Hello,

We make science and technology kits for schools and small teaching labs, sold from a catalogue. We would like to add a small desktop robot arm with four driven motions: turning, two arm joints and a gripper. A pupil works it from hand controls on the table. We expect to sell 2,000 a year.

It has to pick up light upright things, such as chess pawns about 30 mm tall and up to 20 g, from the table at 190 mm from its turning axis, and hold them there while the pupil thinks. It should cover at least 150° of the table. What it holds must stay level as the arm moves, so that a small pot of beads isn't spilled. The jaws should close fully and open to at least 60 mm at the tips, because beginners don't aim well.

It lives indoors on ordinary desks that can't be drilled, so it must stand by itself, even with the arm stretched out to the side and loaded. The base with its electronics should fit within 170 x 120 mm. The whole kit, without its power supply, should stay under 300 g.

Our customers already teach with controller boards of the Uno R3 pattern, 68.6 x 53.3 mm, so the arm must carry one and run from it. Power comes from a 5 V, 3 A USB-C adapter. One switch must take the power off all four motions.

Pupils put the kit together with hand keys and a screwdriver, without glue or soldering. They will also take it apart again.

We are a sheet-cutting shop: one laser that cuts non-metals, a small drill press, and a bench where we solder small boards. We have no moulds and no one to fit parts by hand before packing.

Kind regards

# The design

The hard requirement is 20 g, held far out, by an arm that weighs almost nothing and isn't bolted down. I start with the motors, because their weight drives everything else.

**Keeping the load off one motor**

Hobby servos suit a 5 V supply and contain their own gearbox, position sensor and driver. Standard-size ones weigh about 40 g each, so four would take more than half of the 300 g. Micro servos weigh 9 g and stall at 0.14 N m. Their makers rate no steady torque, so I allow about a third of stall, 0.05 N m.

With 80 mm links, a plain chain of joints fails. Stretched out, the load hangs 222 mm from the shoulder and the 33 g gripper about 167 mm from it. Together that is nearly 0.10 N m before the arm's own weight, and a servo at the elbow would add more.

So both arm servos sit in the turret on one axis. The right one drives the upper arm. The left one drives a 34.5 mm crank, whose 80 mm rod pulls a tail of equal length on the left forearm. In this parallelogram the shoulder servo feels the outer weights only as if they hung at the elbow. Its worst case is with the upper arm at its lowest, 15° above level: 65 g at 77 mm plus 20 g at about 40 mm, just under 0.06 N m. The elbow servo needs about 0.044 N m with the forearm level, mostly 53 g at 80 mm.

The crank cannot grow. Its rounded end swings 38.5 mm from the shoulder axis, and the nearest corner of the rear cross plate is 39.3 mm away. That leaves 0.8 mm.

**Level without a fifth motor**

A wrist servo would put another 9 g at the worst place and need a fifth channel. Two more parallelograms level the gripper with about 7 g of sheet. One rod runs from the right side plate to a triangle at the elbow, and a second from the triangle to the wrist. The triangle's arms are 38 mm at 152.5° and 19.5 mm at 59.5°. Over the joint ranges the rear rod never comes closer than 17.5° to its arm's line, nor the front rod closer than 29.5°, so neither passes a dead point. The controller also keeps forearm and upper arm 20° to 150° apart.

**One sheet for everything**

The shop cuts non-metal sheet and has no moulds, so every structural piece is flat. Plywood was the other candidate, but a small screw thread in 3 mm ply tears out after a few rebuilds. Acrylic takes a formed M3 thread in a 2.6 mm hole. I choose extruded sheet, which holds 3 mm within 0.15; cast sheet can vary by more than half a millimetre, too much for slots with 0.3 of play. There are 25 shapes and 39 pieces, with the nut key. The laser cuts them all, and only the pilots for the horn screws, the turret floor's centre hole and the base plate's countersunk holes are drilled. Ten holes in the bought horns are opened to 2.3 mm as well.

Every pivot outside the servos is an M3 socket screw that runs in a 3.2 mm hole in one piece, or in two at the right elbow, and threads into the next. It is turned in until it touches, then eased three quarters of a turn, which leaves about 0.4 mm of end play; the jaws get half of that. The turret is a box of two side plates and two cross plates, held by tabs, M3 x 12 screws and captive nuts, so it comes apart without damage. A floor and a centre support slot into the cross plates. The right upper arm is screwed to its servo horn. A cross web ties it to a left upper arm that pivots on the centre support, so the elbow is carried on both sides.

**Turning, and standing unbolted**

The base servo hangs under a deck on four M3 x 25 countersunk screws, with 0.6 mm between its case and the base plate. Collars clamp this servo and the two side servos by their ears. The turret floor is screwed to the base servo's cross horn, and the servo's own plain bush carries the turret. A sliding pad would take the tipping moment, about 0.13 N m at full reach, but I estimate its friction at 0.05 N m, the servo's whole steady allowance. I leave it out, but wear in the bush stays open: its play has to be measured after long turning under load, and if it grows, the turret needs a ball-bearing ring under its floor. Bringing the loaded arm to 75°/s in 0.1 s takes about 0.0025 kg m² x 13 rad/s² = 0.03 N m.

Ballast would use up the mass limit, so the base plate's size must do the work. It is 140 x 118 mm, with the controller on its tail. Stretched sideways with 20 g, I estimate the centre of gravity at 47 mm from the axis. A plate 100 mm wide would leave 3 mm to its edge and tip from 24 g; this one's edge lies 59 - 47 = 12 mm beyond the centre of gravity. An opening of 36 x 72 mm under the controller saves the 9 g that the extra width adds.

**Gripper**

Its servo hangs shaft down in a plate between two wrist pieces. A pinion of 8 teeth, module 3, drives a sector cut from a 10-tooth wheel and screwed under the right jaw. The jaws' toothed roots turn the left jaw by the same amount. At 0.05 N m each tip presses with 0.05 x 1.25 / (2 x 0.037) = 0.84 N. A 20 g piece weighs 0.2 N, so a friction coefficient of 0.12 holds it. Backlash and pivot play take about 5° at each jaw, so the servo drives 8° past shut.

**Wires and boards**

A shield plugs onto the controller and takes four servo plugs, two thumb sticks and the USB-C socket. Two sticks give four directions, one for each motion. The leads hang in a slack bundle above the shield, which allows the half turn without slip rings. The gripper lead is tied to the left forearm and carries on in a bought 150 mm extension. A slide switch cuts the servo supply. A fuse that holds 1.5 A and trips at 3 A guards against shorts.

**Building it**

Base, controller and deck come first. All four servos are then plugged in and driven to mid-travel before any horn goes on; otherwise the ranges end up in the wrong place. The turret is closed round its floor and support and seated on the base spline. Forearms, triangle and rods follow, then the gripper. Two 6.5 mm holes in the base plate let a key reach the base collar's screws later.

**Check against the brief**

- Pick-up at 190 mm: met. With the wrist at its lowest, 24 mm above the table, the grip point reaches 14 + 77 + 56 + 65 = 212 mm.
- 30 mm pieces: met. The jaws grip 15 to 18 mm above the table at their lowest; flatter things need a block under them.
- Holding 20 g: missed as a steady hold. With the upper arm below about 35° the shoulder exceeds 0.05 N m, though it stays under half of stall. The arm can pick there, but should carry higher. A tension spring from turret to upper arm must take over at least 0.06 - 0.05 = 0.01 N m; its pull across the swing has to be worked out.
- Sweep of 150°: met, 180°.
- Jaw opening of 60 mm: met, about 85 mm with backlash taken off. Full closing: met.
- Level load: met by geometry; the tilt from pivot play is to be tested.
- Standing free: to be tested. Arm and load weigh about 280 g, and the load hangs 236 - 59 = 177 mm outside the edge, so at rest it bears 12 x 280 / 177 = 19 g more: by my estimate it tips from 39 g. It must still move slowly when stretched sideways.
- Base within 170 x 120 mm: met, 151 x 118 mm including the controller's overhanging USB socket.
- Under 300 g: to be tested. The parts add up to about 282 g, with 2 g for the nut key, and the loose leads add perhaps 10 g. That makes 292 g; the spring and servo fuses come on top.
- Uno R3 board: met; it is screwed to the base plate and drives all four servos.
- 5 V, 3 A: met on paper. Four stalled servos draw 2.8 A and the logic 0.06 A, together 2.86 A. That leaves only 5%, and 0.7 A a servo is a nominal value, so the stall current of the bought servos must be measured.
- One switch: met. There is no brake, so the arm may sag when it is off.
- Hand keys and a screwdriver only: met. The seven loose nuts on the base plate would need a small spanner, so the kit has a flat nut key cut from the same sheet. Cable ties would need snips, and new ones after each rebuild, so two coated twist ties hold the leads. Nothing is glued or soldered by the pupils.
- Taking apart again: to be tested. The turret box has nuts, but 28 screws form their threads in acrylic and ten tapping screws bite into it. Where a thread strips after a few rebuilds, that joint needs a nut too.
- 2,000 a year on one laser: cutting hours not costed. They have to be worked out before release, with those for drilling 28 holes a kit.

Besides the bush, two weak spots remain. The fuse does not protect a single stalled servo, which draws only 0.7 A. Its 3.5 W can make the case too hot to touch, so each servo needs its own resettable fuse on the shield, rated by tests with the arm blocked and with a pawn held for some minutes, because gripping blocks a servo too and a tripped fuse would drop the pawn. And the crank's 0.8 mm of clearance faces about 0.7 mm of play and scatter, so the first sets need checking there; if any touch, the rear cross plate's top edge must be cut back.

**An arm that tires and runs hot**

The model that follows has neither the spring nor the servo fuses. Both hold up its release.

design.py (build123d, millimetres) builds the pieces and their assembly, and ends with product, the parts list, where each made piece names the folder of its shop programs. Its other words: bodies: what moves as one, the first standing still; joins: how the copies of a body hold; joints: a tree, each at 0 in the pose drawn; holds_by: the pair that keeps a setting, or hand, or load; flexible: thin and springy; loops: pins that close a linkage; couples: gears, screws, belts and cables; cables: drawn only; order: each copy with the way it comes from, and how far; show: about six seconds of the product at work; beside: lies by the product; in_place: wound, tied or threaded where it sits; yearly: how many are made in a year; spec: the ratings, loads, sizes and flows of such a product; drives: what moves each axis; tools: tool points with their payload. Part 1 of 2:

FILE: design.py
"""Four-servo desktop robot arm of laser-cut frosted acrylic, with its controller, servo shield and two thumb sticks."""

import math

from build123d import *


def polar(start, length, angle):
    """The point that lies a length from start, at an angle above x."""
    return (start[0] + length * math.cos(math.radians(angle)), start[1] + length * math.sin(math.radians(angle)))


# Sheet, holes and joints
T = 3  # extruded acrylic sheet, within 0.15
RUN_HOLE = 3.2  # an M3 screw passes or turns in it
TIGHT_HOLE = 2.6  # an M3 screw forms its thread in it
PLAY = 0.2  # along a tab in its slot, and on each face of a pivot, where the screw sets it
SHEET_PLAY = 0.3  # over the thickness of a tab
LEAD_IN = 0.4  # on the corners of a tab
RELIEF = 0.4  # radius in the corners of a tab slot
NUT_FLATS, NUT_H = 5.5, 2.4  # ISO 4032 M3
HEAD_D, HEAD_H, HEAD_KEY = 5.5, 3, 2.5  # ISO 4762 M3
SUNK_D, SUNK_KEY = 6.72, 2  # ISO 10642 M3
SLEEVE_D, SLEEVE_L = 6, 2  # nylon spacer, M3
RING_D = 6.4

# Micro servo, SG90 pattern: z = 0 under the ears, the output on the z axis
SERVO_L, SERVO_W = 22.8, 12.2
SERVO_DOWN, SERVO_UP = 15.9, 6.8  # case below and above z = 0
SERVO_MID = 5.3  # from the output to the middle of the case
EAR_SPAN, EAR_T, EAR_PITCH = 32.3, 2.5, 27.8
BOSS_D, BOSS_TOP = 11.6, 10.8
SPLINE_D, SPLINE_TEETH, SPLINE_TOP = 4.8, 21, 13.8
LEAD_Z = -11.9  # where the lead leaves the case
WINDOW_L, WINDOW_W = SERVO_L + 0.5, SERVO_W + 0.5
HORN_TOP, HORN_T, HORN_HUB = 15, 1.5, 7  # the top varies by 0.4 between makers
HORN_SCREWS = (8.5, 14)  # from the output, on a long arm
HORN_CROSS = 7  # on the short arms of the base's cross horn
HORN_HOLE, HORN_HOLE_PITCH = 1, 2.75  # the row of fine holes along an arm
HORN_PILOT = 1.7  # drilled for a 2.2 tapping screw
HORN_CENTRE = 4.2  # fits over the head of the centre screw
HUB_HOLE = 2.2  # drilled for the M2 screw that clamps the turret's floor on the horn's hub
COLLAR_FRONT, COLLAR_BACK, COLLAR_W, COLLAR_R = 18.5, 24, 29, 5  # from the middle of the window
COLLAR_SCREW = 10.5  # to each side of the case
NOTCH_END, NOTCH_W = 20, 5.5
LEAD_NOTCH = 2  # lets a collar slide over the root of the lead

YAW = 33
UPPER_ANGLE = 62  # above level
FORE_ANGLE = -43.5
YAW_RANGE, UPPER_RANGE, FORE_RANGE = (-90, 90), (15, 135), (-90, 30)  # the controller's limits for these three, each by itself
FOLD_RANGE = (20, 150)  # the forearm below the upper arm's line: clear of the dead points, and the gripper off the upper arms
WRIST_LOWEST = 24  # keeps the gripper off the table
LEANING_BACK = (100, 10)  # beyond this upper arm angle the forearm stays under this one, and the elbow rod off the rear cross plate

# Base, along its own long axis
BASE_FRONT, BASE_BACK, BASE_W, BASE_R = 45, -95, 118, 9  # it stands free with the full load at full reach, to any side
BASE_HOLE = 10.5  # for an owner who wants it on a bench; each has room for a head or washer of 18, and for its tool
DRIVER_HOLE = 6.5  # passes the base collar's screws and their key
OPENING, OPENING_X, OPENING_R = (36, 72), -60, 6  # under the controller, between its screws; it saves 9 g
KEY_L, KEY_HEAD, KEY_AT = 35, 16, (-118, 22)  # the nut key, which lies behind the base
PILLAR_PITCH, PILLAR_L = 48, 25
DECK_SIZE = 56
DECK_Z = PILLAR_L - T

# Turret: x forward, y to the left
SHOULDER = (14, 60)
TURRET_L, TURRET_W = 59, 53
SIDE_BOTTOM, SIDE_FRONT_TOP, SIDE_BACK_TOP = 27.5, 72, 70
SIDE_PEAK, SIDE_TOP_R, SIDE_BOTTOM_R = (-22, 82.5), 4, 2
CROSS_X, CROSS_Z, CROSS_H = 25.5, 39.5, 21  # middle of a cross plate, and its height
CROSS_TAB, CROSS_TAB_PITCH, CROSS_BOLT = 5, 13, 12
FLOOR_Z = DECK_Z - EAR_T + HORN_TOP
FLOOR_W, FLOOR_TAB = 30, 18
SUPPORT_TAB, SUPPORT_TAB_Z, SUPPORT_R = 6, 43.5, 6
INSIDE_L = 2 * CROSS_X - T
INSIDE_W = TURRET_W - 2 * T

# Links
LINK = 80  # between the pivots of upper arms, forearms and rods
BAR_W, ARM_W, HUB_D = 8, 10, 13
CRANK = 34.5  # also the tail of the left forearm; the ends of crank and elbow rod swing clear of the rear cross plate
BACK_ARM, BACK_ANGLE = 38, 152.5  # from the elbow to the triangle's rear pivot
FRONT_ARM, FRONT_ANGLE = 19.5, 59.5  # to its front pivot
TRIANGLE_R, TRIANGLE_HOLLOWS = 4.2, (22, 68, 52)  # corners; front, top and rear edges
WEB_RIGHT, WEB_LEFT = 35, 45  # from the shoulder to the web's two screws, which are staggered
WEB_L, WEB_TAB, WEB_TAB_PITCH, WEB_BOLT = 20, 4.5, 14, 10  # at each arm
WEB_LAP = 4  # its two halves overlap by this
TIE_SLOT, ARM_TIE_AT, FORE_TIE_AT = (5, 3), 67, 48
ELBOW = polar(SHOULDER, LINK, UPPER_ANGLE)
WRIST = polar(ELBOW, LINK, FORE_ANGLE)
CRANK_PIN = polar(SHOULDER, -CRANK, FORE_ANGLE)
TAIL_PIN = polar(ELBOW, -CRANK, FORE_ANGLE)
SIDE_PIN = polar(SHOULDER, BACK_ARM, BACK_ANGLE)
BACK_PIN = polar(ELBOW, BACK_ARM, BACK_ANGLE)
FRONT_PIN = polar(ELBOW, FRONT_ARM, FRONT_ANGLE)
LEVEL_PIN = polar(WRIST, FRONT_ARM, FRONT_ANGLE)

# The right-hand face of each layer of links
HORN_Y = TURRET_W / 2 + EAR_T - HORN_TOP
Y_UPPER_R = -HORN_Y
Y_FORE_R = Y_UPPER_R - PLAY - T  # the front rod too
Y_TRIANGLE = Y_FORE_R - PLAY - T
Y_BACK_ROD = -TURRET_W / 2 - PLAY - T
Y_FORE_L = HORN_Y - T  # the crank too
Y_ELBOW_ROD = HORN_Y + PLAY
Y_UPPER_L = Y_FORE_L - PLAY - SLEEVE_L - T  # a spacer at the elbow keeps it clear of the crank and of the rod's screws
SUPPORT_GAP = 0.5  # takes up the height of the shoulder's horn
Y_SUPPORT = Y_UPPER_L - SUPPORT_GAP - T
WEB_W = Y_UPPER_L - Y_UPPER_R - T

# Gripper, from the middle of its servo at the height of the wrist pivot
GRIP_X = 1  # ahead of the wrist pivot
GRIP_Y = (Y_FORE_R + T + Y_FORE_L) / 2
GRIP_HALF = Y_FORE_L - GRIP_Y - PLAY  # to the outer face of a wrist piece
PALM_HALF = GRIP_HALF - SHEET_PLAY  # plate and collar stay behind that face
PALM_TOP = -3.3
PALM_BACK, PALM_FRONT, PALM_FRONT_W = -19.5, 35.5, 27
PALM_EARS = (2.5, 13.5, 2.4)  # round the tabs of the wrist pieces: from, to, and how far they stand out
CHEEK_L, CHEEK_TOP = 22, 4.5
CHEEK_LUG, CHEEK_TAB, CHEEK_TAB_X = 13.5, 6, 8
CLAMP_SCREW = (16, 8.7)
PALM_HOLES, SECTOR_HOLE = (23, 4.5), 7.5  # spare holes: a pair in the gripper plate, and one behind the sector's pivot
PRESSURE_ANGLE, ADDENDUM, BACKLASH = 25, 0.88, 0.25  # stub teeth; the addendum in modules
DRIVE_MODULE, PINION_TEETH, SECTOR_TEETH = 3, 8, 10
JAW_MODULE, JAW_TEETH = 2, 9
PINION_SCREW = 6.5
JAW_Y = JAW_MODULE * JAW_TEETH / 2
DRIVE_CENTRES = DRIVE_MODULE * (PINION_TEETH + SECTOR_TEETH) / 2
MESH_ANGLE = math.degrees(math.asin(JAW_Y / DRIVE_CENTRES))
JAW_X = SERVO_MID + DRIVE_CENTRES * math.cos(math.radians(MESH_ANGLE))
JAW_OPEN, JAW_MOST = 15, 80
JAW_SQUEEZE = 8  # the servo drives each jaw this far past shut: backlash and pivots take up 5 of it, and the rest grips
JAW_PLAY = PLAY / 2  # on each face of a jaw's pivot, so that the plate keeps the jaw from cocking
JAW_KNEE, JAW_TIP, JAW_HALF, JAW_NOSE, JAW_HUB = 25, 37, 3.6, 1.5, 5.5
THROAT_PITCH, TIP_PITCH, SERRATION = 4, 2.4, 0.7
JAW_PIN = 9.5  # the screw that ties the right jaw to the sector
SECTOR_ANGLE = 180
SECTOR_HEEL = [(11.5, 42), (11.5, 68), (BAR_W, 135)]  # radius, and angle from the middle tooth
SECTOR_BLEND = 6  # from the heel into the arm
PINION_ANGLE = -MESH_ANGLE + 180 / PINION_TEETH - (SECTOR_ANGLE - 180 + MESH_ANGLE) * SECTOR_TEETH / PINION_TEETH
JAW_Z = PALM_TOP - 2 * T - JAW_PLAY

# Controller and shield, in the Arduino Uno R3 pattern, from the corner by the controller's own barrel jack
PCB, PITCH, PIN, CONTACT = 1.6, 2.54, 0.64, 0.62  # a sprung contact closes under its square pin
UNO_L, UNO_W = 68.6, 53.3
UNO_AT = (-100, -30)  # that corner, on the base plate: it lies lengthwise between the rear holes, its sockets to the rear
UNO_HOLES = [(13.97, 2.54), (66.04, 7.62), (66.04, 35.56)]
UNO_ROWS = {"power": (36.83, 2.54, 8), "analogue": (57.15, 2.54, 6), "high": (30.226, 50.8, 10), "low": (54.61, 50.8, 8)}  # middle, pins
SOCKET_H, PLUG_L = 8.5, 14
SHIELD_START, SHIELD_R, PIN_HOLE = 13, 2, 1
PORT_X, PORT_Y, PORT_STEP = 50.8, 22.86, -2 * PITCH
PORTS = {"right stick": 5, "left stick": 5, "shoulder": 3, "gripper": 3, "elbow": 3, "base": 3}  # pins
PORT_AT = {name: (PORT_X + k * PORT_STEP, PORT_Y) for k, name in enumerate(PORTS)}
INLET_W, INLET_H, INLET_L = 8.94, 3.16, 6.8  # USB Type-C receptacle, six contacts
INLET_AT = (SHIELD_START + INLET_L / 2, 22)  # its plug passes between the controller's two sockets
INLET_LEGS, INLET_SLOT = [(x, y) for x in (-0.8, 3) for y in (-4.32, 4.32)], (1.2, 0.6)
SWITCH_AT, SWITCH_PITCH, SWITCH_HOLE = (17.5, 42), 4.7, 1.6
SWITCH_H, SWITCH_TRAVEL = 8, 4
UNO_Z = 2 * T
SHIELD_Z = UNO_Z + PCB + SOCKET_H + PITCH

# Thumb sticks, leads and ties
STICK_L, STICK_W, STICK_Z = 34, 26, 1.5
STICK_PIVOT, STICK_H, STICK_TILT = 10, 32, 23
STICKS, STICK_ANGLE = [(-142, -38), (-152, -11)], 25
WIRE = 1.2
BUNDLE_D, BUNDLE_AT = 9, (-60, -4, 60)
TIE_W, TIE_T = 2.5, 1
TIE_LOOP = (4.2, 4.2)  # round the left forearm's lower edge and the gripper lead
JOINT_AT, JOINT_ANGLE = (-7.5, -8, 105.5), 14  # the gripper lead's plug in its extension

BOTTOM = (Align.CENTER, Align.CENTER, Align.MIN)


def tabs(length, width):
    """A strip whose two ends are tabs, with lead-ins."""
    with BuildSketch() as strip:
        Rectangle(length, width)
        chamfer(strip.vertices(), LEAD_IN)
    return strip.sketch


def tab_slot(length, width):
    """The slot for a tab of that section, with its corners relieved."""
    length, width = (size + (SHEET_PLAY if size == T else PLAY) for size in (length, width))
    with BuildSketch() as slot:
        Rectangle(length, width)
        with GridLocations(length - RELIEF, width - RELIEF, 2, 2):
            Circle(RELIEF)
    return slot.sketch


def collar_window():
    """The opening for a servo's case, with a notch at the end where its lead leaves."""
    with BuildSketch() as window:
        Rectangle(WINDOW_L, WINDOW_W)
        with Locations((WINDOW_L / 2, 0)):
            RectangleRounded(2 * LEAD_NOTCH, NOTCH_W, 1)
    return window.sketch


def nut_slot(screw):
    """A slot along x for a screw of that length, which first passes one sheet, crossed by the pocket of its nut."""
    with BuildSketch() as slot:
        Rectangle(2 * (screw - T + 0.5), RUN_HOLE)
        with Locations((T + (NUT_H + PLAY) / 2, 0)):
            Rectangle(NUT_H + PLAY, NUT_FLATS + PLAY)
    return slot.sketch


def tooth_wheel(module, teeth, at, hub=0):
    """Involute teeth at the angles given, on a root circle; beyond them the outline falls back to a hub of that radius."""
    pitch, step = module * teeth / 2, 360 / teeth
    base, tip, root = pitch * math.cos(math.radians(PRESSURE_ANGLE)), pitch + ADDENDUM * module, pitch - (ADDENDUM + 0.2) * module
    involute = lambda r: math.degrees(math.tan(math.acos(base / r)) - math.acos(base / r))
    half = lambda r: step / 4 - math.degrees(BACKLASH / 4 / pitch) + involute(pitch) - involute(max(r, base))
    radii = [base + (tip - base) * k**2 / 16 for k in range(5)]
    foot, spot = root + 0.3 * module, lambda r, angle: polar((0, 0), r, angle)
    with BuildSketch() as wheel:
        with BuildLine():
            for angle in at:
                for side in (-1, 1):
                    flank = [spot(r, angle + side * half(r)) for r in radii]
                    Line(spot(foot, angle + side * half(foot)), flank[0])
                    ThreePointArc(*flank[:3])
                    ThreePointArc(*flank[2:])
                ThreePointArc(spot(tip, angle - half(tip)), spot(tip, angle), spot(tip, angle + half(tip)))
                if angle != at[-1] or len(at) == teeth:
                    ThreePointArc(spot(foot, angle + half(foot)), spot(root, angle + step / 2), spot(foot, angle + step - half(foot)))
            if len(at) < teeth:
                first, last = at[0] - half(foot), at[-1] + half(foot)
                Line(spot(foot, last), spot(hub, last))
                ThreePointArc(spot(hub, last), spot(hub, (first + last) / 2 + 180), spot(hub, first))
                Line(spot(hub, first), spot(foot, first))
        make_face()
    return wheel.sketch


def bar(start, end, width):
    """A round-ended bar along x, between two pivots."""
    with BuildSketch() as outline:
        SlotCenterPoint(((start + end) / 2, 0), (end, 0), width)
    return outline.sketch


def on_base(spot):
    """A point of the controller, on the base plate."""
    return (UNO_AT[0] + spot[0], UNO_AT[1] + spot[1])


PILLAR_AT = [(x * PILLAR_PITCH / 2, y * PILLAR_PITCH / 2) for x in (1, -1) for y in (-1, 1)]
POST_AT = [on_base(hole) for hole in UNO_HOLES]
# The arms of each horn: direction, and the distances of the tapping screws on it
BASE_HORN = {0: HORN_SCREWS[1:], 90: (HORN_CROSS,), 180: HORN_SCREWS[1:], 270: (HORN_CROSS,)}
ARM_HORN = {0: HORN_SCREWS}
GRIPPER_HORN = {0: (PINION_SCREW,), 180: (PINION_SCREW,)}


def horn_screws(arms):
    return [polar((0, 0), distance, angle) for angle, distances in arms.items() for distance in distances]


def make_base_plate():
    with BuildPart() as plate:
        with BuildSketch():
            with Locations(((BASE_FRONT + BASE_BACK) / 2, 0)):
                RectangleRounded(BASE_FRONT - BASE_BACK, BASE_W, BASE_R)
                with GridLocations(BASE_FRONT - BASE_BACK - 2 * BASE_R, BASE_W - 2 * BASE_R, 2, 2):
                    Circle(BASE_HOLE / 2, mode=Mode.SUBTRACT)
            with Locations((SERVO_MID, 0)), GridLocations(0, 2 * COLLAR_SCREW, 1, 2):
                Circle(DRIVER_HOLE / 2, mode=Mode.SUBTRACT)
            with Locations((OPENING_X, 0)):
                RectangleRounded(*OPENING, OPENING_R, mode=Mode.SUBTRACT)
        extrude(amount=T)
        with Locations(*[Location((*at, 0), (180, 0, 0)) for at in PILLAR_AT + POST_AT]):  # sunk, so that the plate lies flat on the table
            CounterSinkHole(RUN_HOLE / 2, SUNK_D / 2, counter_sink_angle=90)
    return plate.part


def make_deck():
    with BuildPart() as deck:
        with BuildSketch():
            RectangleRounded(DECK_SIZE, DECK_SIZE, (DECK_SIZE - PILLAR_PITCH) / 2)
            with Locations(*PILLAR_AT):
                Circle(TIGHT_HOLE / 2, mode=Mode.SUBTRACT)
            with Locations((SERVO_MID, 0)):
                Rectangle(WINDOW_L, WINDOW_W, mode=Mode.SUBTRACT)
                with GridLocations(0, 2 * COLLAR_SCREW, 1, 2):
                    Circle(TIGHT_HOLE / 2, mode=Mode.SUBTRACT)
        extrude(amount=T)
    return deck.part


def make_collar():
    window = collar_window()
    with BuildPart() as collar:
        with BuildSketch():
            with Locations(((COLLAR_FRONT - COLLAR_BACK) / 2, 0)):
                RectangleRounded(COLLAR_FRONT + COLLAR_BACK, COLLAR_W, COLLAR_R)
            add(window, mode=Mode.SUBTRACT)
            with Locations((-NOTCH_END / 2, 0)):  # the lead passes behind the ear
                RectangleRounded(NOTCH_END, NOTCH_W, 1, mode=Mode.SUBTRACT)
            with GridLocations(0, 2 * COLLAR_SCREW, 1, 2):
                Circle(RUN_HOLE / 2, mode=Mode.SUBTRACT)
        extrude(amount=T)
    return collar.part


def make_side_plate():
    half, slot = TURRET_L / 2, tab_slot(T, CROSS_TAB)
    with BuildPart() as plate:
        with BuildSketch() as outline:
            Polygon((-half, SIDE_BOTTOM), (half, SIDE_BOTTOM), (half, SIDE_FRONT_TOP), SIDE_PEAK, (-half, SIDE_BACK_TOP), align=None)
            fillet(outline.vertices().group_by(Axis.Y)[0], SIDE_BOTTOM_R)
            fillet(outline.vertices().filter_by_position(Axis.Y, SIDE_BACK_TOP - 1, SIDE_PEAK[1] + 1), SIDE_TOP_R)
            with Locations((SHOULDER[0] - SERVO_MID, SHOULDER[1])):
                Rectangle(WINDOW_L, WINDOW_W, mode=Mode.SUBTRACT)
                with GridLocations(0, 2 * COLLAR_SCREW, 1, 2):
                    Circle(TIGHT_HOLE / 2, mode=Mode.SUBTRACT)
            with Locations((-CROSS_X, CROSS_Z), (CROSS_X, CROSS_Z)):
                Circle(RUN_HOLE / 2, mode=Mode.SUBTRACT)
                with GridLocations(0, CROSS_TAB_PITCH, 1, 2):
                    add(slot, mode=Mode.SUBTRACT)
            with Locations(SIDE_PIN):
                Circle(TIGHT_HOLE / 2, mode=Mode.SUBTRACT)
        extrude(amount=T)
    return plate.part


def make_cross_plate():
    strip, nut, floor_slot, support_slot = tabs(TURRET_W, CROSS_TAB), nut_slot(CROSS_BOLT), tab_slot(FLOOR_TAB, T), tab_slot(T, SUPPORT_TAB)
    with BuildPart() as plate:
        with BuildSketch():
            Rectangle(INSIDE_W, CROSS_H)
            with GridLocations(0, CROSS_TAB_PITCH, 1, 2):
                add(strip)
            with Locations(Location((-INSIDE_W / 2, 0)), Location((INSIDE_W / 2, 0), 180)):
                add(nut, mode=Mode.SUBTRACT)
            with Locations((0, FLOOR_Z + T / 2 - CROSS_Z)):
                add(floor_slot, mode=Mode.SUBTRACT)
            with Locations((Y_SUPPORT + T / 2, SUPPORT_TAB_Z - CROSS_Z)):
                add(support_slot, mode=Mode.SUBTRACT)
        extrude(amount=T)
    return plate.part


def make_turret_floor():
    strip = tabs(INSIDE_L + 2 * T, FLOOR_TAB)
    with BuildPart() as floor:
        with BuildSketch():
            Rectangle(INSIDE_L, FLOOR_W)
            add(strip)
        extrude(amount=T)
        with Locations((0, 0, T)):
            Hole(HUB_HOLE / 2)
            with Locations(*horn_screws(BASE_HORN)):
                Hole(HORN_PILOT / 2)
    return floor.part


def make_centre_support():
    half, top, strip = INSIDE_L / 2, CROSS_Z + CROSS_H / 2, tabs(INSIDE_L + 2 * T, SUPPORT_TAB)
    with BuildPart() as support:
        with BuildSketch():
            with BuildLine():
                back, front = polar(SHOULDER, SUPPORT_R, 140), polar(SHOULDER, SUPPORT_R, 20)
                Polyline(back, (0, top), (-half, top), (-half, FLOOR_Z + T), (half, FLOOR_Z + T), (half, top), front)
                ThreePointArc(front, polar(SHOULDER, SUPPORT_R, 90), back)
            make_face()
            with Locations((0, SUPPORT_TAB_Z)):
                add(strip)
            with Locations(SHOULDER):
                Circle(RUN_HOLE / 2, mode=Mode.SUBTRACT)
        extrude(amount=T)
    return support.part


def upper_arm_outline(web_at):
    """What both upper arms share: the web's slots and screw, a slot for a tie and the elbow pivot."""
    blank, slot = bar(0, LINK, ARM_W), tab_slot(WEB_TAB, T)
    with BuildSketch() as outline:
        add(blank)
        with Locations((web_at, 0)):
            Circle(RUN_HOLE / 2, mode=Mode.SUBTRACT)
            with GridLocations(WEB_TAB_PITCH, 0, 2, 1):
                add(slot, mode=Mode.SUBTRACT)
        with Locations((ARM_TIE_AT, 0)):
            RectangleRounded(*TIE_SLOT, 0.5, mode=Mode.SUBTRACT)
        with Locations((LINK, 0)):
            Circle(TIGHT_HOLE / 2, mode=Mode.SUBTRACT)
    return outline.sketch


def make_right_upper_arm():
    outline = upper_arm_outline(WEB_RIGHT)
    with BuildPart() as arm:
        with BuildSketch():
            add(outline)
            Circle(HUB_D / 2)
            Circle(HORN_CENTRE / 2, mode=Mode.SUBTRACT)
        extrude(amount=T)
        with Locations(*[(x, 0, T) for x in HORN_SCREWS]):
            Hole(HORN_PILOT / 2)
    return arm.part


def make_left_upper_arm():
    outline = upper_arm_outline(WEB_LEFT)
    with BuildPart() as arm:
        with BuildSketch():
            add(outline)
            Circle(TIGHT_HOLE / 2, mode=Mode.SUBTRACT)
        extrude(amount=T)
    return arm.part


def make_cross_web():
    """x runs along the upper arms from the shoulder, y to the left."""
    tab, nut = tabs(2 * T, WEB_TAB), nut_slot(WEB_BOLT)
    with BuildPart() as web:
        with BuildSketch() as outline:
            ends = Location((WEB_RIGHT, -WEB_W / 2), 90), Location((WEB_LEFT, WEB_W / 2), -90)
            with Locations(*ends):
                Rectangle((WEB_W + WEB_LAP) / 2, WEB_L, align=(Align.MIN, Align.CENTER))
            fillet(outline.vertices().filter_by_position(Axis.Y, -WEB_LAP, WEB_LAP), T / 2)
            with Locations(*ends):
                with GridLocations(0, WEB_TAB_PITCH, 1, 2):
                    add(tab)
                add(nut, mode=Mode.SUBTRACT)
        extrude(amount=T)
    return web.part


def make_crank():
    blank = bar(0, CRANK, BAR_W)
    with BuildPart() as crank:
        with BuildSketch():
            add(blank)
            Circle(HUB_D / 2)
            Circle(HORN_CENTRE / 2, mode=Mode.SUBTRACT)
            with Locations((CRANK, 0)):
                Circle(TIGHT_HOLE / 2, mode=Mode.SUBTRACT)
        extrude(amount=T)
        with Locations(*[(x, 0, T) for x in HORN_SCREWS]):
            Hole(HORN_PILOT / 2)
    return crank.part


def make_rod():
    blank = bar(0, LINK, BAR_W)
    with BuildPart() as rod:
        with BuildSketch():
            add(blank)
            with Locations((0, 0), (LINK, 0)):
                Circle(RUN_HOLE / 2, mode=Mode.SUBTRACT)
        extrude(amount=T)
    return rod.part


def make_forearm(tail=0):
    """The left one has a tail behind the elbow, for the elbow rod."""
    blank = bar(-tail, LINK, BAR_W)
    with BuildPart() as forearm:
        with BuildSketch():
            add(blank)
            with Locations((0, 0), (LINK, 0)):
                Circle(RUN_HOLE / 2, mode=Mode.SUBTRACT)
            with Locations((FORE_TIE_AT, 0)):
                RectangleRounded(*TIE_SLOT, 0.5, mode=Mode.SUBTRACT)
            if tail:
                with Locations((-tail, 0)):
                    Circle(TIGHT_HOLE / 2, mode=Mode.SUBTRACT)
        extrude(amount=T)
    return forearm.part


def make_right_forearm():
    return make_forearm()


def make_left_forearm():
    return make_forearm(CRANK)


def make_triangle():
    pivots = [Vector(0, 0), Vector(polar((0, 0), FRONT_ARM, FRONT_ANGLE)), Vector(polar((0, 0), BACK_ARM, BACK_ANGLE))]
    edges = []  # each hollow edge runs tangent into the rounds at its two pivots
    for a, b, hollow in zip(pivots, pivots[1:] + pivots[:1], TRIANGLE_HOLLOWS):
        out = (b - a).normalized().rotate(Axis.Z, -90)
        centre = (a + b) / 2 + out * math.sqrt((hollow + TRIANGLE_R) ** 2 - (b - a).length ** 2 / 4)
        edges.append((a + (centre - a).normalized() * TRIANGLE_R, centre - out * hollow, b + (centre - b).normalized() * TRIANGLE_R))
    middle = sum(pivots, Vector()) / 3
    with BuildPart() as triangle:
        with BuildSketch():
            with BuildLine():
                for k, pivot in enumerate(pivots):
                    ThreePointArc(edges[k - 1][2], pivot + (pivot - middle).normalized() * TRIANGLE_R, edges[k][0])
                    ThreePointArc(*edges[k])
            make_face()
            Circle(RUN_HOLE / 2, mode=Mode.SUBTRACT)
            with Locations(*pivots[1:]):
                Circle(TIGHT_HOLE / 2, mode=Mode.SUBTRACT)
        extrude(amount=T)
    return triangle.part


def make_spacer():
    with BuildPart() as ring:
        with BuildSketch():
            Circle(RING_D / 2)
            Circle(RUN_HOLE / 2, mode=Mode.SUBTRACT)
        extrude(amount=T)
    return ring.part


def make_gripper_plate():
    slot, (ear_from, ear_to, ear) = tab_slot(CHEEK_TAB, T), PALM_EARS
    side = [(PALM_BACK, PALM_HALF), (ear_from, PALM_HALF), (ear_from, GRIP_HALF + ear), (ear_to, GRIP_HALF + ear), (ear_to + T, PALM_FRONT_W / 2), (PALM_FRONT, PALM_FRONT_W / 2)]
    with BuildPart() as plate:
        with BuildSketch() as outline:
            Polygon(*[(x, -y) for x, y in side], *side[::-1], align=None)
            fillet(outline.vertices(), 1)
            Rectangle(WINDOW_L, WINDOW_W, mode=Mode.SUBTRACT)
            with Locations((CHEEK_TAB_X, 0)), GridLocations(0, 2 * GRIP_HALF - T, 1, 2):
                add(slot, mode=Mode.SUBTRACT)
            with GridLocations(2 * CLAMP_SCREW[0], 2 * CLAMP_SCREW[1], 2, 2):
                Circle(TIGHT_HOLE / 2, mode=Mode.SUBTRACT)
            with Locations((JAW_X, -JAW_Y), (JAW_X, JAW_Y)):
                Circle(RUN_HOLE / 2, mode=Mode.SUBTRACT)
            with Locations((PALM_HOLES[0], 0)), GridLocations(0, 2 * PALM_HOLES[1], 1, 2):
                Circle(RUN_HOLE / 2, mode=Mode.SUBTRACT)
        extrude(amount=T)
    return plate.part


def make_gripper_collar():
    """The narrow frame round the gripper servo: it presses the ears and the wrist pieces' lugs onto the gripper plate."""
    window = collar_window()
    with BuildPart() as collar:
        with BuildSketch():
            RectangleRounded(-2 * PALM_BACK, 2 * PALM_HALF, 2)
            add(window, mode=Mode.SUBTRACT)
            with GridLocations(0, 2 * GRIP_HALF, 1, 2):  # the wrist pieces slot in here
                Rectangle(CHEEK_L + PLAY, 2 * T + SHEET_PLAY, mode=Mode.SUBTRACT)
            with GridLocations(2 * CLAMP_SCREW[0], 2 * CLAMP_SCREW[1], 2, 2):
                Circle(RUN_HOLE / 2, mode=Mode.SUBTRACT)
        extrude(amount=T)
    return collar.part


def wrist_outline():
    """A wrist piece stands on the gripper plate with a tab in it; its lugs are as thick as the servo's ears."""
    tab = tabs(CHEEK_TAB, T + 2 * LEAD_IN)
    with BuildSketch() as outline:
        with Locations((0, PALM_TOP)):
            Rectangle(CHEEK_L, CHEEK_TOP - PALM_TOP, align=(Align.CENTER, Align.MIN))
        fillet(outline.vertices().group_by(Axis.Y)[-1], 1.5)
        with Locations((0, PALM_TOP + EAR_T / 2)):
            Rectangle(2 * CHEEK_LUG, EAR_T)
        with Locations((CHEEK_TAB_X, PALM_TOP - T / 2 + LEAD_IN)):
            add(tab)
        with Locations((-GRIP_X, 0)):
            Circle(TIGHT_HOLE / 2, mode=Mode.SUBTRACT)
    return outline.sketch


def make_left_wrist():
    outline = wrist_outline()
    with BuildPart() as wrist:
        extrude(outline, amount=T)
    return wrist.part


def make_right_wrist():
    outline, pin = wrist_outline(), polar((-GRIP_X, 0), FRONT_ARM, FRONT_ANGLE)
    with BuildPart() as wrist:
        with BuildSketch() as profile:
            add(outline)
            with BuildLine():  # the horn for the front rod
                back, front = polar(pin, BAR_W / 2, 170), polar(pin, BAR_W / 2, -8)
                Polyline(back, (CHEEK_L / 8, CHEEK_TOP - 1.5), (CHEEK_L / 2, CHEEK_TOP - 1.5), front)
                ThreePointArc(front, polar(pin, BAR_W / 2, 90), back)
            make_face()
            fillet(profile.vertices().sort_by_distance((CHEEK_L / 8, CHEEK_TOP, 0))[0], 2)
            with Locations(pin):
                Circle(TIGHT_HOLE / 2, mode=Mode.SUBTRACT)
        extrude(amount=T)
    return wrist.part


def jaw_outline(first_tooth):
    """A shut jaw along x, its serrated edge and its teeth toward +y."""
    teeth = tooth_wheel(JAW_MODULE, JAW_TEETH, [first_tooth + k * 360 / JAW_TEETH for k in range(5)], JAW_HUB)
    tip = [(JAW_TIP - k * TIP_PITCH / 2, JAW_Y - SERRATION * (k % 2)) for k in range(7)]
    throat = [(JAW_KNEE - k * THROAT_PITCH / 2, JAW_HALF - SERRATION * (k % 2)) for k in range(7)]
    root = polar((0, 0), JAW_Y * math.cos(math.radians(PRESSURE_ANGLE)), 90 - 1.5 * 360 / JAW_TEETH)
    with BuildSketch() as outline:
        Polygon((0, -JAW_HALF), (JAW_KNEE, -JAW_HALF), (JAW_TIP, JAW_Y - JAW_NOSE), *tip, *throat, root, polar((0, 0), JAW_HUB, first_tooth), align=None)
        add(teeth)
        Circle(TIGHT_HOLE / 2, mode=Mode.SUBTRACT)
    return outline.sketch


def make_right_jaw():
    outline = jaw_outline(90 - 1.5 * 360 / JAW_TEETH)
    with BuildPart() as jaw:
        with BuildSketch():
            add(outline)
            with Locations((JAW_PIN, 0)):
                Circle(TIGHT_HOLE / 2, mode=Mode.SUBTRACT)
        extrude(amount=T)
    return jaw.part


def make_left_jaw():
    """It is turned over in the gripper."""
    outline = jaw_outline(90 - 360 / JAW_TEETH)
    with BuildPart() as jaw:
        extrude(outline, amount=T)
    return jaw.part


def make_pinion():
    teeth = tooth_wheel(DRIVE_MODULE, PINION_TEETH, [k * 360 / PINION_TEETH for k in range(PINION_TEETH)])
    with BuildPart() as pinion:
        with BuildSketch():
            add(teeth)
            Circle(HORN_CENTRE / 2, mode=Mode.SUBTRACT)
        extrude(amount=T)
        with Locations((-PINION_SCREW, 0, T), (PINION_SCREW, 0, T)):
            Hole(HORN_PILOT / 2)
    return pinion.part


def make_sector():
    """Three teeth for the pinion, and an arm along x that is screwed to the right jaw."""
    middle = SECTOR_ANGLE + JAW_OPEN
    teeth, arm = tooth_wheel(DRIVE_MODULE, SECTOR_TEETH, [middle + k * 360 / SECTOR_TEETH for k in (-1, 0, 1)], HUB_D / 2), bar(0, JAW_PIN, BAR_W)
    heel = [polar((0, 0), radius, middle + angle) for radius, angle in SECTOR_HEEL]
    with BuildPart() as sector:
        with BuildSketch() as outline:
            add(teeth)
            add(arm)
            Polygon((0, 0), *heel, align=None)
            fillet(outline.vertices().sort_by_distance((*heel[-1], 0))[0], SECTOR_BLEND)
            Circle(TIGHT_HOLE / 2, mode=Mode.SUBTRACT)
            with Locations((JAW_PIN, 0), polar((0, 0), SECTOR_HOLE, middle)):
                Circle(RUN_HOLE / 2, mode=Mode.SUBTRACT)
        extrude(amount=T)
    return sector.part


def make_nut_key():
    """A flat spanner for the loose nuts on the base plate."""
    handle = bar(0, KEY_L, ARM_W)
    with BuildPart() as key:
        with BuildSketch():
            Circle(KEY_HEAD / 2)
            add(handle)
            with Locations((-KEY_HEAD / 2, 0)):  # the mouth
                RectangleRounded(12, NUT_FLATS + PLAY / 2, 1.5, mode=Mode.SUBTRACT)
        extrude(amount=T)
    return key.part


def pin_row(pins, along_x=True):
    """The places of a header's pins, about its middle."""
    return [((k - (pins - 1) / 2) * PITCH, 0)[:: 1 if along_x else -1] for k in range(pins)]


def make_shield():
    with BuildPart() as board:
        with BuildSketch():
            with Locations(((SHIELD_START + UNO_L) / 2, UNO_W / 2)):
                RectangleRounded(UNO_L - SHIELD_START, UNO_W, SHIELD_R)
            for x, y, pins in UNO_ROWS.values():
                with Locations((x, y)), Locations(*pin_row(pins)):
                    Circle(PIN_HOLE / 2, mode=Mode.SUBTRACT)
            for name, pins in PORTS.items():
                with Locations(PORT_AT[name]), Locations(*pin_row(pins, False)):
                    Circle(PIN_HOLE / 2, mode=Mode.SUBTRACT)
            with Locations(INLET_AT), Locations(*INLET_LEGS):
                SlotOverall(*INLET_SLOT, mode=Mode.SUBTRACT)
            with Locations(SWITCH_AT), GridLocations(0, SWITCH_PITCH, 1, 3):
                Circle(SWITCH_HOLE / 2, mode=Mode.SUBTRACT)
        extrude(amount=PCB)
    return board.part


# Bought parts


def spline(diameter):
    """The section of the servo's output."""
    with BuildSketch() as section:
        Polygon(*[polar((0, 0), diameter / 2 - 0.25 * (k % 2), k * 180 / SPLINE_TEETH) for k in range(2 * SPLINE_TEETH)], align=None)
    return section.sketch


def make_servo_case():
    with BuildPart() as case:
        with BuildSketch(Plane.XY.offset(-SERVO_DOWN)), Locations((-SERVO_MID, 0)):
            RectangleRounded(SERVO_L, SERVO_W, 0.8)
        extrude(amount=SERVO_DOWN + SERVO_UP)
        chamfer(case.faces().sort_by(Axis.Z)[0].edges(), 0.4)
        for z in (LEAD_Z, -1.2):  # seams between bottom cap, middle and gear cover
            with BuildSketch(Plane.XY.offset(z)), Locations((-SERVO_MID, 0)):
                Rectangle(SERVO_L + 1, SERVO_W + 1)
                RectangleRounded(SERVO_L - 0.4, SERVO_W - 0.4, 0.6, mode=Mode.SUBTRACT)
            extrude(amount=0.25, mode=Mode.SUBTRACT)
        with BuildSketch(), Locations((-SERVO_MID, 0)):  # slotted ears
            RectangleRounded(EAR_SPAN, SERVO_W, 0.8)
            with GridLocations(EAR_PITCH, 0, 2, 1):
                Circle(1, mode=Mode.SUBTRACT)
            with GridLocations(EAR_PITCH + 3, 0, 2, 1):
                Rectangle(3, 1.1, mode=Mode.SUBTRACT)
        extrude(amount=EAR_T)
        with BuildSketch(Plane.XY.offset(SERVO_UP)):  # covers over the output gear and the gear pin
            Circle(BOSS_D / 2)
            SlotCenterPoint((-3, 0), (-6, 0), 5.6)
        extrude(amount=BOSS_TOP - SERVO_UP)
        chamfer(case.faces().sort_by(Axis.Z)[-1].edges(), 0.3)
        with BuildSketch(Plane.XY.offset(SERVO_UP)), Locations((-12.6, 0)):  # sunk panel over the motor's pinion
            RectangleRounded(6, SERVO_W - 3, 0.8)
            Circle(1.2, mode=Mode.SUBTRACT)
        extrude(amount=-0.25, mode=Mode.SUBTRACT)
        with Locations((0, 0, BOSS_TOP)):
            Hole(SPLINE_D / 2 + 0.04, 4)
        with BuildSketch(Plane.XY.offset(-SERVO_DOWN)), Locations((-SERVO_MID, 0)), GridLocations(SERVO_L - 3.6, SERVO_W - 3.6, 2, 2):  # heads of the case screws
            Circle(1.1)
            Circle(0.9, mode=Mode.SUBTRACT)
            Rectangle(1.2, 0.3)
            Rectangle(0.3, 1.2)
        extrude(amount=0.5, mode=Mode.SUBTRACT)
        with Locations((SERVO_L / 2 - SERVO_MID, 0, LEAD_Z)):  # the lead's way out
            Box(3, 3 * WIRE + 0.4, WIRE + 0.4, mode=Mode.SUBTRACT)
    return case.part


def make_servo_output():
    section = spline(SPLINE_D)
    with BuildPart() as output:
        with Locations((0, 0, SERVO_UP + 0.05)):
            Cylinder(SPLINE_D / 2, BOSS_TOP - SERVO_UP, align=BOTTOM)
        with BuildSketch(Plane.XY.offset(BOSS_TOP)):
            add(section)
        extrude(amount=SPLINE_TOP - BOSS_TOP)
        with Locations((0, 0, SPLINE_TOP)):
            Hole(1, 5)
    return output.part


def make_horn(arms):
    """A servo horn; in each arm's row of fine holes, those that take a tapping screw are opened up."""
    section = spline(SPLINE_D + 0.02)
    with BuildPart() as horn:
        with Locations((0, 0, BOSS_TOP + 0.5)):
            Cylinder(HORN_HUB / 2, HORN_TOP - BOSS_TOP - 0.5, align=BOTTOM)
        with BuildSketch(Plane.XY.offset(HORN_TOP - HORN_T)):
            for angle, screws in arms.items():
                end = max(screws)
                with Locations(Rot(0, 0, angle)):
                    Polygon((0, -3), (end, -2.2), (end, 2.2), (0, 3), align=None)
                    with Locations((end, 0)):
                        Circle(2.2)
                    with Locations(*[(end - k * HORN_HOLE_PITCH, 0) for k in range(int((end - HORN_HUB / 2 - HORN_HOLE) / HORN_HOLE_PITCH) + 1)]):
                        Circle(HORN_HOLE / 2, mode=Mode.SUBTRACT)
            with Locations(*horn_screws(arms)):
                Circle(1.15, mode=Mode.SUBTRACT)
        extrude(amount=HORN_T)
        with BuildSketch(Plane.XY.offset(BOSS_TOP)):
            add(section)
        extrude(amount=SPLINE_TOP - BOSS_TOP, mode=Mode.SUBTRACT)
        with Locations((0, 0, HORN_TOP)):
            Hole(1.1)
    return horn.part


def make_socket_screw(length):
    with BuildPart() as screw:
        Cylinder(HEAD_D / 2, HEAD_H, align=BOTTOM)
        chamfer(screw.edges().sort_by(Axis.Z)[-1], 0.3)
        with Locations((0, 0, -length)):
            Cylinder(1.5, length, align=BOTTOM)
        chamfer(screw.edges().sort_by(Axis.Z)[0], 0.36)
        with BuildSketch(Plane.XY.offset(HEAD_H)):
            RegularPolygon(HEAD_KEY / 2, 6, major_radius=False)
        extrude(amount=-1.65, mode=Mode.SUBTRACT)
    return screw.part


def make_sunk_screw(length):
    """Countersunk socket screw; its length includes the head."""
    with BuildPart() as screw:
        with BuildSketch(Plane.XZ):
            Polygon((0, -length), (1.2, -length), (1.5, 0.3 - length), (1.5, 1.5 - SUNK_D / 2), (SUNK_D / 2, 0), (0, 0), align=None)
        revolve(axis=Axis.Z)
        with BuildSketch():
            RegularPolygon(SUNK_KEY / 2, 6, major_radius=False)
        extrude(amount=-1.1, mode=Mode.SUBTRACT)
    return screw.part


def make_sleeve():
    with BuildPart() as sleeve:
        Cylinder(SLEEVE_D / 2, SLEEVE_L, align=BOTTOM)
        Hole(RUN_HOLE / 2)
    return sleeve.part


def make_pan_screw(d, length, head_d, head_h, point):
    """Cross-recessed pan head screw; point is the length of its tapered tip."""
    with BuildPart() as screw:
        with BuildSketch(Plane.XZ):
            Polygon((0, -length), (max(d / 2 - point, 0.2), -length), (d / 2, point - length), (d / 2, 0), (head_d / 2, 0), (head_d / 2, 0.55 * head_h), (0.32 * head_d, head_h), (0, head_h), align=None)
        revolve(axis=Axis.Z)
        with BuildSketch(Plane.XY.offset(head_h)):
            Rectangle(d, 0.5)
            Rectangle(0.5, d)
        extrude(amount=-0.9, mode=Mode.SUBTRACT)
    return screw.part


def make_nut():
    with BuildPart() as nut:
        with BuildSketch():
            RegularPolygon(NUT_FLATS / 2, 6, major_radius=False)
        extrude(amount=NUT_H)
        with BuildSketch(Plane.XZ):
            Polygon((1.5, 0), (2.7, 0), (3.3, 0.4), (3.3, NUT_H - 0.4), (2.7, NUT_H), (1.5, NUT_H), align=None)
        revolve(axis=Axis.Z, mode=Mode.INTERSECT)
    return nut.part


def make_controller():
    with BuildPart() as board:
        with BuildSketch():
            Polygon((0, 0), (66, 0), (66, 2.5), (UNO_L, 5.1), (UNO_L, 37.8), (66, 40.4), (66, 51.8), (64.5, UNO_W), (0, UNO_W), align=None)
            with Locations(*UNO_HOLES[1:], UNO_HOLES[0], (15.24, 50.8)):
                Circle(RUN_HOLE / 2, mode=Mode.SUBTRACT)
        extrude(amount=PCB)
    return board.part


def make_controller_parts():
    """The parts on the controller: four sockets, its chips, crystals, capacitors, reset button and barrel jack."""
    with BuildPart() as parts:
        for x, y, pins in UNO_ROWS.values():
            with Locations((x, y, PCB)):
                Box(pins * PITCH, PITCH, SOCKET_H, align=BOTTOM)
                with Locations((0, 0, 2)), Locations(*pin_row(pins)):
                    Box(CONTACT, CONTACT, SOCKET_H, align=BOTTOM, mode=Mode.SUBTRACT)
        with Locations((46, 26, PCB)):  # processor
            Box(7, 7, 1.2, align=BOTTOM)
        with Locations((21, 31, PCB)):  # USB bridge
            Box(10, 4, 1.6, align=BOTTOM)
        with Locations((7, 18.5, PCB)):  # regulator
            Box(3.5, 6.5, 1.6, align=BOTTOM)
        with BuildSketch(Plane.XY.offset(PCB)), Locations(Location((19.5, 38)), Location((55, 26), 90)):  # crystals
            SlotOverall(10.5, 4)
        extrude(amount=3.5)
        with Locations((6, 49, PCB)):  # reset button
            Box(6, 6, 3, align=BOTTOM)
            Cylinder(1.7, 4.3, align=BOTTOM)
        with Locations((21.5, 9.5, PCB), (28.5, 9.5, PCB)):
            Cylinder(3.15, 5.5, align=BOTTOM)
        with Locations((4.2, 7.8, PCB)):
            Box(12, 9, 11, align=BOTTOM)
        with Locations(Location((-1.8, 7.8, PCB + 6.5), (0, 90, 0))):
            Cylinder(3.2, 9.5, align=BOTTOM, mode=Mode.SUBTRACT)
    return parts.part


def make_controller_usb():
    with BuildPart() as socket:
        with Locations((1.8, 38.1, PCB)):
            Box(16.2, 12, 11, align=BOTTOM)
        with Locations((-6.3, 38.1, PCB + 5.5)):  # USB type B
            Box(18, 8.5, 7.8, mode=Mode.SUBTRACT)
    return socket.part


def make_header(pins):
    """Straight 2.54 mm pin header along x, its bar on z = 0."""
    with BuildPart() as header:
        Box(pins * PITCH, PITCH, PITCH, align=BOTTOM)
        with Locations((0, 0, -3)), Locations(*pin_row(pins)):
            Box(PIN, PIN, 3 + PITCH + 6, align=BOTTOM)
    return header.part


def make_plug(pins, male=False):
    """2.54 mm crimp housing, its mouth on z = 0; two bevels key it."""
    with BuildPart() as plug:
        Box(pins * PITCH, PITCH, PLUG_L, align=BOTTOM)
        chamfer(plug.edges().filter_by(Axis.Z).group_by(Axis.Y)[0], 0.5)
        with Locations(*pin_row(pins)):
            if male:
                with Locations((0, 0, -6)):
                    Box(PIN, PIN, 6, align=BOTTOM)
            else:
                Box(CONTACT, CONTACT, 6.5, align=BOTTOM, mode=Mode.SUBTRACT)
            with Locations((0, 0, PLUG_L)):
                Box(1.7, 1.7, 3, mode=Mode.SUBTRACT)
            with Locations((0, PITCH / 2, 5)):  # latch windows
                Box(1.4, 0.8, 2, mode=Mode.SUBTRACT)
    return plug.part


def make_supply_socket():
    """USB Type-C receptacle on the board's edge, its mouth toward -x and its shell's four legs soldered through."""
    mouth = Plane.YZ.offset(-INLET_L / 2)
    with BuildPart() as socket:
        with BuildSketch(mouth), Locations((0, INLET_H / 2)):
            RectangleRounded(INLET_W, INLET_H, 1.3)
        extrude(amount=INLET_L)
        with Locations(*INLET_LEGS):
            Box(0.8, 0.3, INLET_H)
        with BuildSketch(mouth), Locations((0, INLET_H / 2)):
            RectangleRounded(8.34, 2.56, 1)
            Rectangle(6.69, 0.7, mode=Mode.SUBTRACT)  # the tongue
        extrude(amount=6.2, mode=Mode.SUBTRACT)
    return socket.part


def make_switch():
    with BuildPart() as switch:
        Box(6.9, 12.7, SWITCH_H, align=BOTTOM)
        with Locations((0, 0, SWITCH_H - 2)):
            Box(3.1, 4 + SWITCH_TRAVEL, 2, align=BOTTOM, mode=Mode.SUBTRACT)
        with Locations((0, 0, -3.2)), GridLocations(0, SWITCH_PITCH, 1, 3):
            Box(1.2, 0.6, 3.2, align=BOTTOM)
    return switch.part


def make_switch_slider():
    with BuildPart() as slider:
        with Locations((0, 0, SWITCH_H - 2)):
            Box(3, 4, 6, align=BOTTOM)
        chamfer(slider.edges().group_by(Axis.Z)[-1], 0.4)
    return slider.part


def make_stick_module():
    """Board, gimbal frame, two potentiometers, push switch and an angled five-pin header toward +x."""
    top = STICK_Z + PCB
    with BuildPart() as module:
        with BuildSketch(Plane.XY.offset(STICK_Z)):
            RectangleRounded(STICK_L, STICK_W, 1)
            with GridLocations(26.5, 20, 2, 2):
                Circle(1.5, mode=Mode.SUBTRACT)
        extrude(amount=PCB)
        with GridLocations(13, 13, 2, 2):  # soldered legs
            Cylinder(0.9, STICK_Z, align=BOTTOM)
        with Locations((0, 0, top)):
            Box(16, 16, 10, align=BOTTOM)
            with Locations((0, -9.5)):
                Box(9.5, 3, 9.5, align=BOTTOM)
            with Locations((9.5, 0)):
                Box(3, 9.5, 9.5, align=BOTTOM)
            with Locations((0, 10.2)):
                Box(7, 4.4, 6, align=BOTTOM)
            with Locations((STICK_L / 2 - PITCH / 2, 0)):
                Box(PITCH, 5 * PITCH, PITCH, align=BOTTOM)
        with Locations(Location((0, -11, top + 5), (90, 0, 0)), Location((11, 0, top + 5), (0, 90, 0))):  # the potentiometers' rotors
            Cylinder(2.2, 1)
        with Locations((0, 10.2, top + 6)):  # the push switch's button
            Cylinder(1.6, 1, align=BOTTOM)
        with Locations((STICK_L / 2 + 3, 0, top + PITCH / 2)), Locations(*pin_row(5, False)):
            Box(6, PIN, PIN)
        with Locations((0, 0, STICK_PIVOT)):
            Sphere(4.05, mode=Mode.SUBTRACT)
            Cone(2.5, 7, 6, align=BOTTOM, mode=Mode.SUBTRACT)
    return module.part


def make_stick_cap():
    """Lever with its thumb cap and domed skirt, about the gimbal's centre."""
    high = STICK_H - STICK_PIVOT
    with BuildPart() as cap:
        with BuildSketch(Plane.XZ):
            with BuildLine():
                ThreePointArc((0, -4), (4, 0), polar((0, 0), 4, 60))
                Polyline(polar((0, 0), 4, 60), (2, 13))
                ThreePointArc((2, 13), (8, 10.8), (12, 6.5))
                Line((12, 6.5), (13, 6.5))
                ThreePointArc((13, 6.5), (9.8, 11), (4.5, 14))
                Line((4.5, 14), (4.5, high - 5))
                Line((4.5, high - 5), (9, high - 4))
                ThreePointArc((9, high - 4), (10, high - 2.7), (9, high - 1.5))
                ThreePointArc((9, high - 1.5), (4.6, high - 0.4), (0, high))
                Line((0, high), (0, -4))
            make_face()
        revolve(axis=Axis.Z)
    return cap.part


def make_tie(width, height, corner):
    """A twist tie closed round a bundle of that section, which runs along z; its twisted ends are drawn short."""
    with BuildPart() as tie:
        with BuildSketch():
            RectangleRounded(width + 2 * TIE_T, height + 2 * TIE_T, corner + TIE_T)
            RectangleRounded(width, height, corner, mode=Mode.SUBTRACT)
        extrude(amount=TIE_W / 2, both=True)
        with Locations(*[Location((0, height / 2 + 1 + 0.9 * k, 0), (0, 36 * k, 0)) for k in range(5)]):
            Box(2 * TIE_T, 1, TIE_W)
    return tie.part


# Places


def upright(at, y, angle=0):
    """A plate that stands along the arm, its right face at y."""
    return Pos(at[0], y + T, at[1]) * Rot(90, 0, 0) * Rot(0, 0, angle)


def from_right(at, y):
    """A screw whose head bears at y, and whose shank points to the left."""
    return Pos(at[0], y, at[1]) * Rot(90, 0, 0)


def from_left(at, y):
    return Pos(at[0], y, at[1]) * Rot(-90, 0, 0)


OVER = Rot(180, 0, 0)
BASE = Rot(0, 0, -YAW)
UNO = BASE * Pos(*UNO_AT, UNO_Z)
SHIELD = UNO * Pos(0, 0, SHIELD_Z - UNO_Z)
GRIPPER = Pos(WRIST[0] + GRIP_X, GRIP_Y, WRIST[1])
SERVOS = {
    "base": BASE * Pos(0, 0, DECK_Z - EAR_T) * Rot(0, 0, 180),
    "shoulder": from_left(SHOULDER, -TURRET_W / 2 - EAR_T),
    "elbow": from_right(SHOULDER, TURRET_W / 2 + EAR_T),
    "gripper": GRIPPER * Pos(SERVO_MID, 0, PALM_TOP + EAR_T) * OVER,
}
HORNS = {name: SERVOS[name] * Rot(0, 0, angle) for name, angle in zip(SERVOS, (YAW, -UPPER_ANGLE, FORE_ANGLE + 180, -PINION_ANGLE))}
HORN_HOLES = {name: [HORNS[name] * Pos(*at, HORN_TOP - HORN_T) * OVER for at in horn_screws(arms)] for name, arms in zip(SERVOS, (BASE_HORN, ARM_HORN, ARM_HORN, GRIPPER_HORN))}
COLLARS = [SERVOS[name] * Pos(-SERVO_MID, 0, -T) * Rot(0, 0, angle) for name, angle in (("base", 180), ("shoulder", 0), ("elbow", 0))]
PILLARS = [BASE * Pos(*at) for at in PILLAR_AT]
POSTS = [BASE * Pos(*at) for at in POST_AT]
CROSS_SCREWS = [place((x, CROSS_Z), y * TURRET_W / 2) for place, y in ((from_right, -1), (from_left, 1)) for x in (CROSS_X, -CROSS_X)]
WEB_SCREWS = [from_right(polar(SHOULDER, WEB_RIGHT, UPPER_ANGLE), Y_UPPER_R) * Rot(0, 0, UPPER_ANGLE + 90), from_left(polar(SHOULDER, WEB_LEFT, UPPER_ANGLE), Y_UPPER_L + T) * Rot(0, 0, 90 - UPPER_ANGLE)]
CAPTIVE = Pos(0, 0, -2 * T - NUT_H)  # a nut in its pocket, from its screw's head
RIGHT_JAW = GRIPPER * Pos(JAW_X, -JAW_Y, JAW_Z) * Rot(0, 0, -JAW_OPEN)
LEFT_JAW = GRIPPER * Pos(JAW_X, JAW_Y, JAW_Z) * Rot(0, 0, JAW_OPEN)
PORT = {name: SHIELD * Pos(*at, PCB) * Rot(0, 0, 90) for name, at in PORT_AT.items()}
ROW = {name: SHIELD * Pos(x, y) * OVER for name, (x, y, _) in UNO_ROWS.items()}
INLET = SHIELD * Pos(*INLET_AT, PCB)
SWITCH = SHIELD * Pos(*SWITCH_AT, PCB)
STICK = [BASE * Pos(*at) * Rot(0, 0, STICK_ANGLE) for at in STICKS]
STICK_PLUGS = [place * Pos(STICK_L / 2, 0, STICK_Z + PCB + PITCH / 2) * Rot(0, 90, 90) for place in STICK]
JOINT = Pos(JOINT_AT) * Rot(0, 90 - JOINT_ANGLE, 0) * Rot(0, 0, 180)
BUNDLE = BASE * Pos(BUNDLE_AT) * Rot(0, 0, 90)
FOREARM = upright(ELBOW, Y_FORE_L, FORE_ANGLE)
FORE_TIE = FOREARM * Pos(FORE_TIE_AT, -(TIE_SLOT[1] + TIE_LOOP[1]) / 2, T / 2) * Rot(0, 90, 180)

if __name__ == "__main__":
    collar, side_plate, cross_plate, rod, spacer = make_collar(), make_side_plate(), make_cross_plate(), make_rod(), make_spacer()
    case, output, arm_horn = make_servo_case(), make_servo_output(), make_horn(ARM_HORN)
    m3 = {length: make_socket_screw(length) for length in (6, 8, 10, 12, 14, 16)}
    pillar, post = make_sunk_screw(PILLAR_L), make_sunk_screw(12)
    nut = make_nut()
    centre_screw, turret_screw = (make_pan_screw(2, length, 4, 1.6, 0.24) for length in (5, 8))
    horn_screw, floor_screw = (make_pan_screw(2.2, length, 4.2, 1.8, 1.76) for length in (4.5, 6.5))
    header = {pins: make_header(pins) for pins in (3, 5, 6, 8, 10)}
    plug = {pins: make_plug(pins) for pins in (3, 5)}
    stick, cap = make_stick_module(), make_stick_cap()
    assembly = Compound(children=[
        BASE * make_base_plate(),  # Base plate-1
        BASE * Pos(0, 0, DECK_Z) * make_deck(),  # Deck-1
        *[place * OVER * pillar for place in PILLARS],  # Pillar screw
        *[place * Pos(0, 0, T) * nut for place in PILLARS],  # Nut
        *[place * case for place in SERVOS.values()],  # Servo case
        *[place * output for place in HORNS.values()],  # Servo output
        *[place * collar for place in COLLARS],  # Collar
        *[place * Pos(0, y) * OVER * m3[10] for place in COLLARS for y in (-COLLAR_SCREW, COLLAR_SCREW)],  # Screw M3x10
        HORNS["base"] * make_horn(BASE_HORN),  # Base horn-1
        *[HORNS[name] * arm_horn for name in ("shoulder", "elbow")],  # Arm horn
        HORNS["gripper"] * make_horn(GRIPPER_HORN),  # Gripper horn-1
        HORNS["base"] * Pos(0, 0, HORN_TOP + T) * turret_screw,  # Turret screw-1
        *[HORNS[name] * Pos(0, 0, HORN_TOP) * centre_screw for name in ("shoulder", "elbow", "gripper")],  # Centre screw
        *[place * floor_screw for place in HORN_HOLES["base"]],  # Floor screw
        *[place * horn_screw for name in ("shoulder", "elbow", "gripper") for place in HORN_HOLES[name]],  # Horn screw
        Pos(0, 0, FLOOR_Z) * make_turret_floor(),  # Turret floor-1
        *[upright((0, 0), y) * side_plate for y in (-TURRET_W / 2, INSIDE_W / 2)],  # Side plate
        *[Plane.YZ.location * Pos(0, CROSS_Z, x - T / 2) * cross_plate for x in (CROSS_X, -CROSS_X)],  # Cross plate
        *[place * m3[CROSS_BOLT] for place in CROSS_SCREWS],  # Bolt M3x12
        *[place * CAPTIVE * nut for place in CROSS_SCREWS],  # Nut
        upright((0, 0), Y_SUPPORT) * make_centre_support(),  # Centre support-1
        upright(SHOULDER, Y_UPPER_R, UPPER_ANGLE) * make_right_upper_arm(),  # Right upper arm-1
        upright(SHOULDER, Y_UPPER_L, UPPER_ANGLE) * make_left_upper_arm(),  # Left upper arm-1
        Pos(SHOULDER[0], Y_UPPER_L - WEB_W / 2, SHOULDER[1]) * Rot(0, -UPPER_ANGLE, 0) * Pos(0, 0, -T / 2) * make_cross_web(),  # Cross web-1
        *[place * m3[WEB_BOLT] for place in WEB_SCREWS],  # Bolt M3x10
        *[place * CAPTIVE * nut for place in WEB_SCREWS],  # Nut
        from_right(SHOULDER, Y_SUPPORT - PLAY) * m3[8],  # Screw M3x8-1
        upright(SHOULDER, Y_FORE_L, FORE_ANGLE + 180) * make_crank(),  # Crank-1
        upright(CRANK_PIN, Y_ELBOW_ROD, UPPER_ANGLE) * rod,  # Rod-1
        upright(SIDE_PIN, Y_BACK_ROD, UPPER_ANGLE) * rod,  # Rod-2
        upright(FRONT_PIN, Y_FORE_R, FORE_ANGLE) * rod,  # Rod-3
        from_left(CRANK_PIN, Y_ELBOW_ROD + T + PLAY) * m3[8],  # Screw M3x8-2
        from_left(TAIL_PIN, Y_ELBOW_ROD + T + PLAY) * m3[8],  # Screw M3x8-3
        FOREARM * make_left_forearm(),  # Left forearm-1
        from_left(ELBOW, Y_FORE_L + T + PLAY) * m3[10],  # Screw M3x10-7
        from_left(ELBOW, Y_UPPER_L + T + PLAY / 2) * make_sleeve(),  # Elbow spacer-1
        upright(ELBOW, Y_FORE_R, FORE_ANGLE) * make_right_forearm(),  # Right forearm-1
        upright(ELBOW, Y_TRIANGLE) * make_triangle(),  # Triangle-1
        from_right(ELBOW, Y_TRIANGLE - PLAY) * m3[12],  # Screw M3x12-1
        from_right(SIDE_PIN, Y_BACK_ROD - PLAY) * m3[8],  # Screw M3x8-4
        *[upright(BACK_PIN, Y_TRIANGLE - k * T) * spacer for k in (1, 2)],  # Spacer
        from_right(BACK_PIN, Y_BACK_ROD - PLAY) * m3[14],  # Screw M3x14-1
        from_left(FRONT_PIN, Y_FORE_R + T + PLAY) * m3[8],  # Screw M3x8-5
        GRIPPER * Pos(0, 0, PALM_TOP - T) * make_gripper_plate(),  # Gripper plate-1
        GRIPPER * upright((0, 0), -GRIP_HALF) * make_right_wrist(),  # Right wrist-1
        GRIPPER * upright((0, 0), GRIP_HALF - T) * make_left_wrist(),  # Left wrist-1
        GRIPPER * Pos(0, 0, PALM_TOP + EAR_T) * make_gripper_collar(),  # Gripper collar-1
        *[GRIPPER * Pos(x * CLAMP_SCREW[0], y * CLAMP_SCREW[1], PALM_TOP + EAR_T + T) * m3[10] for x in (1, -1) for y in (-1, 1)],  # Screw M3x10
        from_right(LEVEL_PIN, Y_FORE_R - PLAY) * m3[8],  # Screw M3x8-6
        from_right(WRIST, Y_FORE_R - PLAY) * m3[6],  # Screw M3x6-1
        from_left(WRIST, Y_FORE_L + T + PLAY) * m3[6],  # Screw M3x6-2
        HORNS["gripper"] * Pos(0, 0, HORN_TOP) * make_pinion(),  # Pinion-1
        RIGHT_JAW * make_right_jaw(),  # Right jaw-1
        *[RIGHT_JAW * Pos(x, 0, -k * T) * spacer for x in (0, JAW_PIN) for k in (1, 2)],  # Spacer
        RIGHT_JAW * Pos(0, 0, -3 * T) * make_sector(),  # Sector-1
        RIGHT_JAW * Pos(0, 0, 2 * T + 2 * JAW_PLAY) * m3[16],  # Screw M3x16-1
        RIGHT_JAW * Pos(JAW_PIN, 0, -3 * T) * OVER * m3[12],  # Screw M3x12-2
        LEFT_JAW * Pos(0, 0, T) * OVER * make_left_jaw(),  # Left jaw-1
        LEFT_JAW * Pos(0, 0, 2 * T + 2 * JAW_PLAY) * m3[8],  # Screw M3x8-7
        *[place * OVER * post for place in POSTS],  # Controller screw
        *[place * Pos(0, 0, T) * spacer for place in POSTS],  # Spacer
        *[place * Pos(0, 0, 2 * T + PCB) * nut for place in POSTS],  # Nut
        UNO * make_controller(),  # Controller-1
        UNO * make_controller_parts(),  # Controller parts-1
        UNO * make_controller_usb(),  # Controller USB socket-1
        SHIELD * make_shield(),  # Shield-1
        ROW["analogue"] * header[6],  # Header 1x6-1
        *[ROW[name] * header[8] for name in ("power", "low")],  # Header 1x8
        ROW["high"] * header[10],  # Header 1x10-1
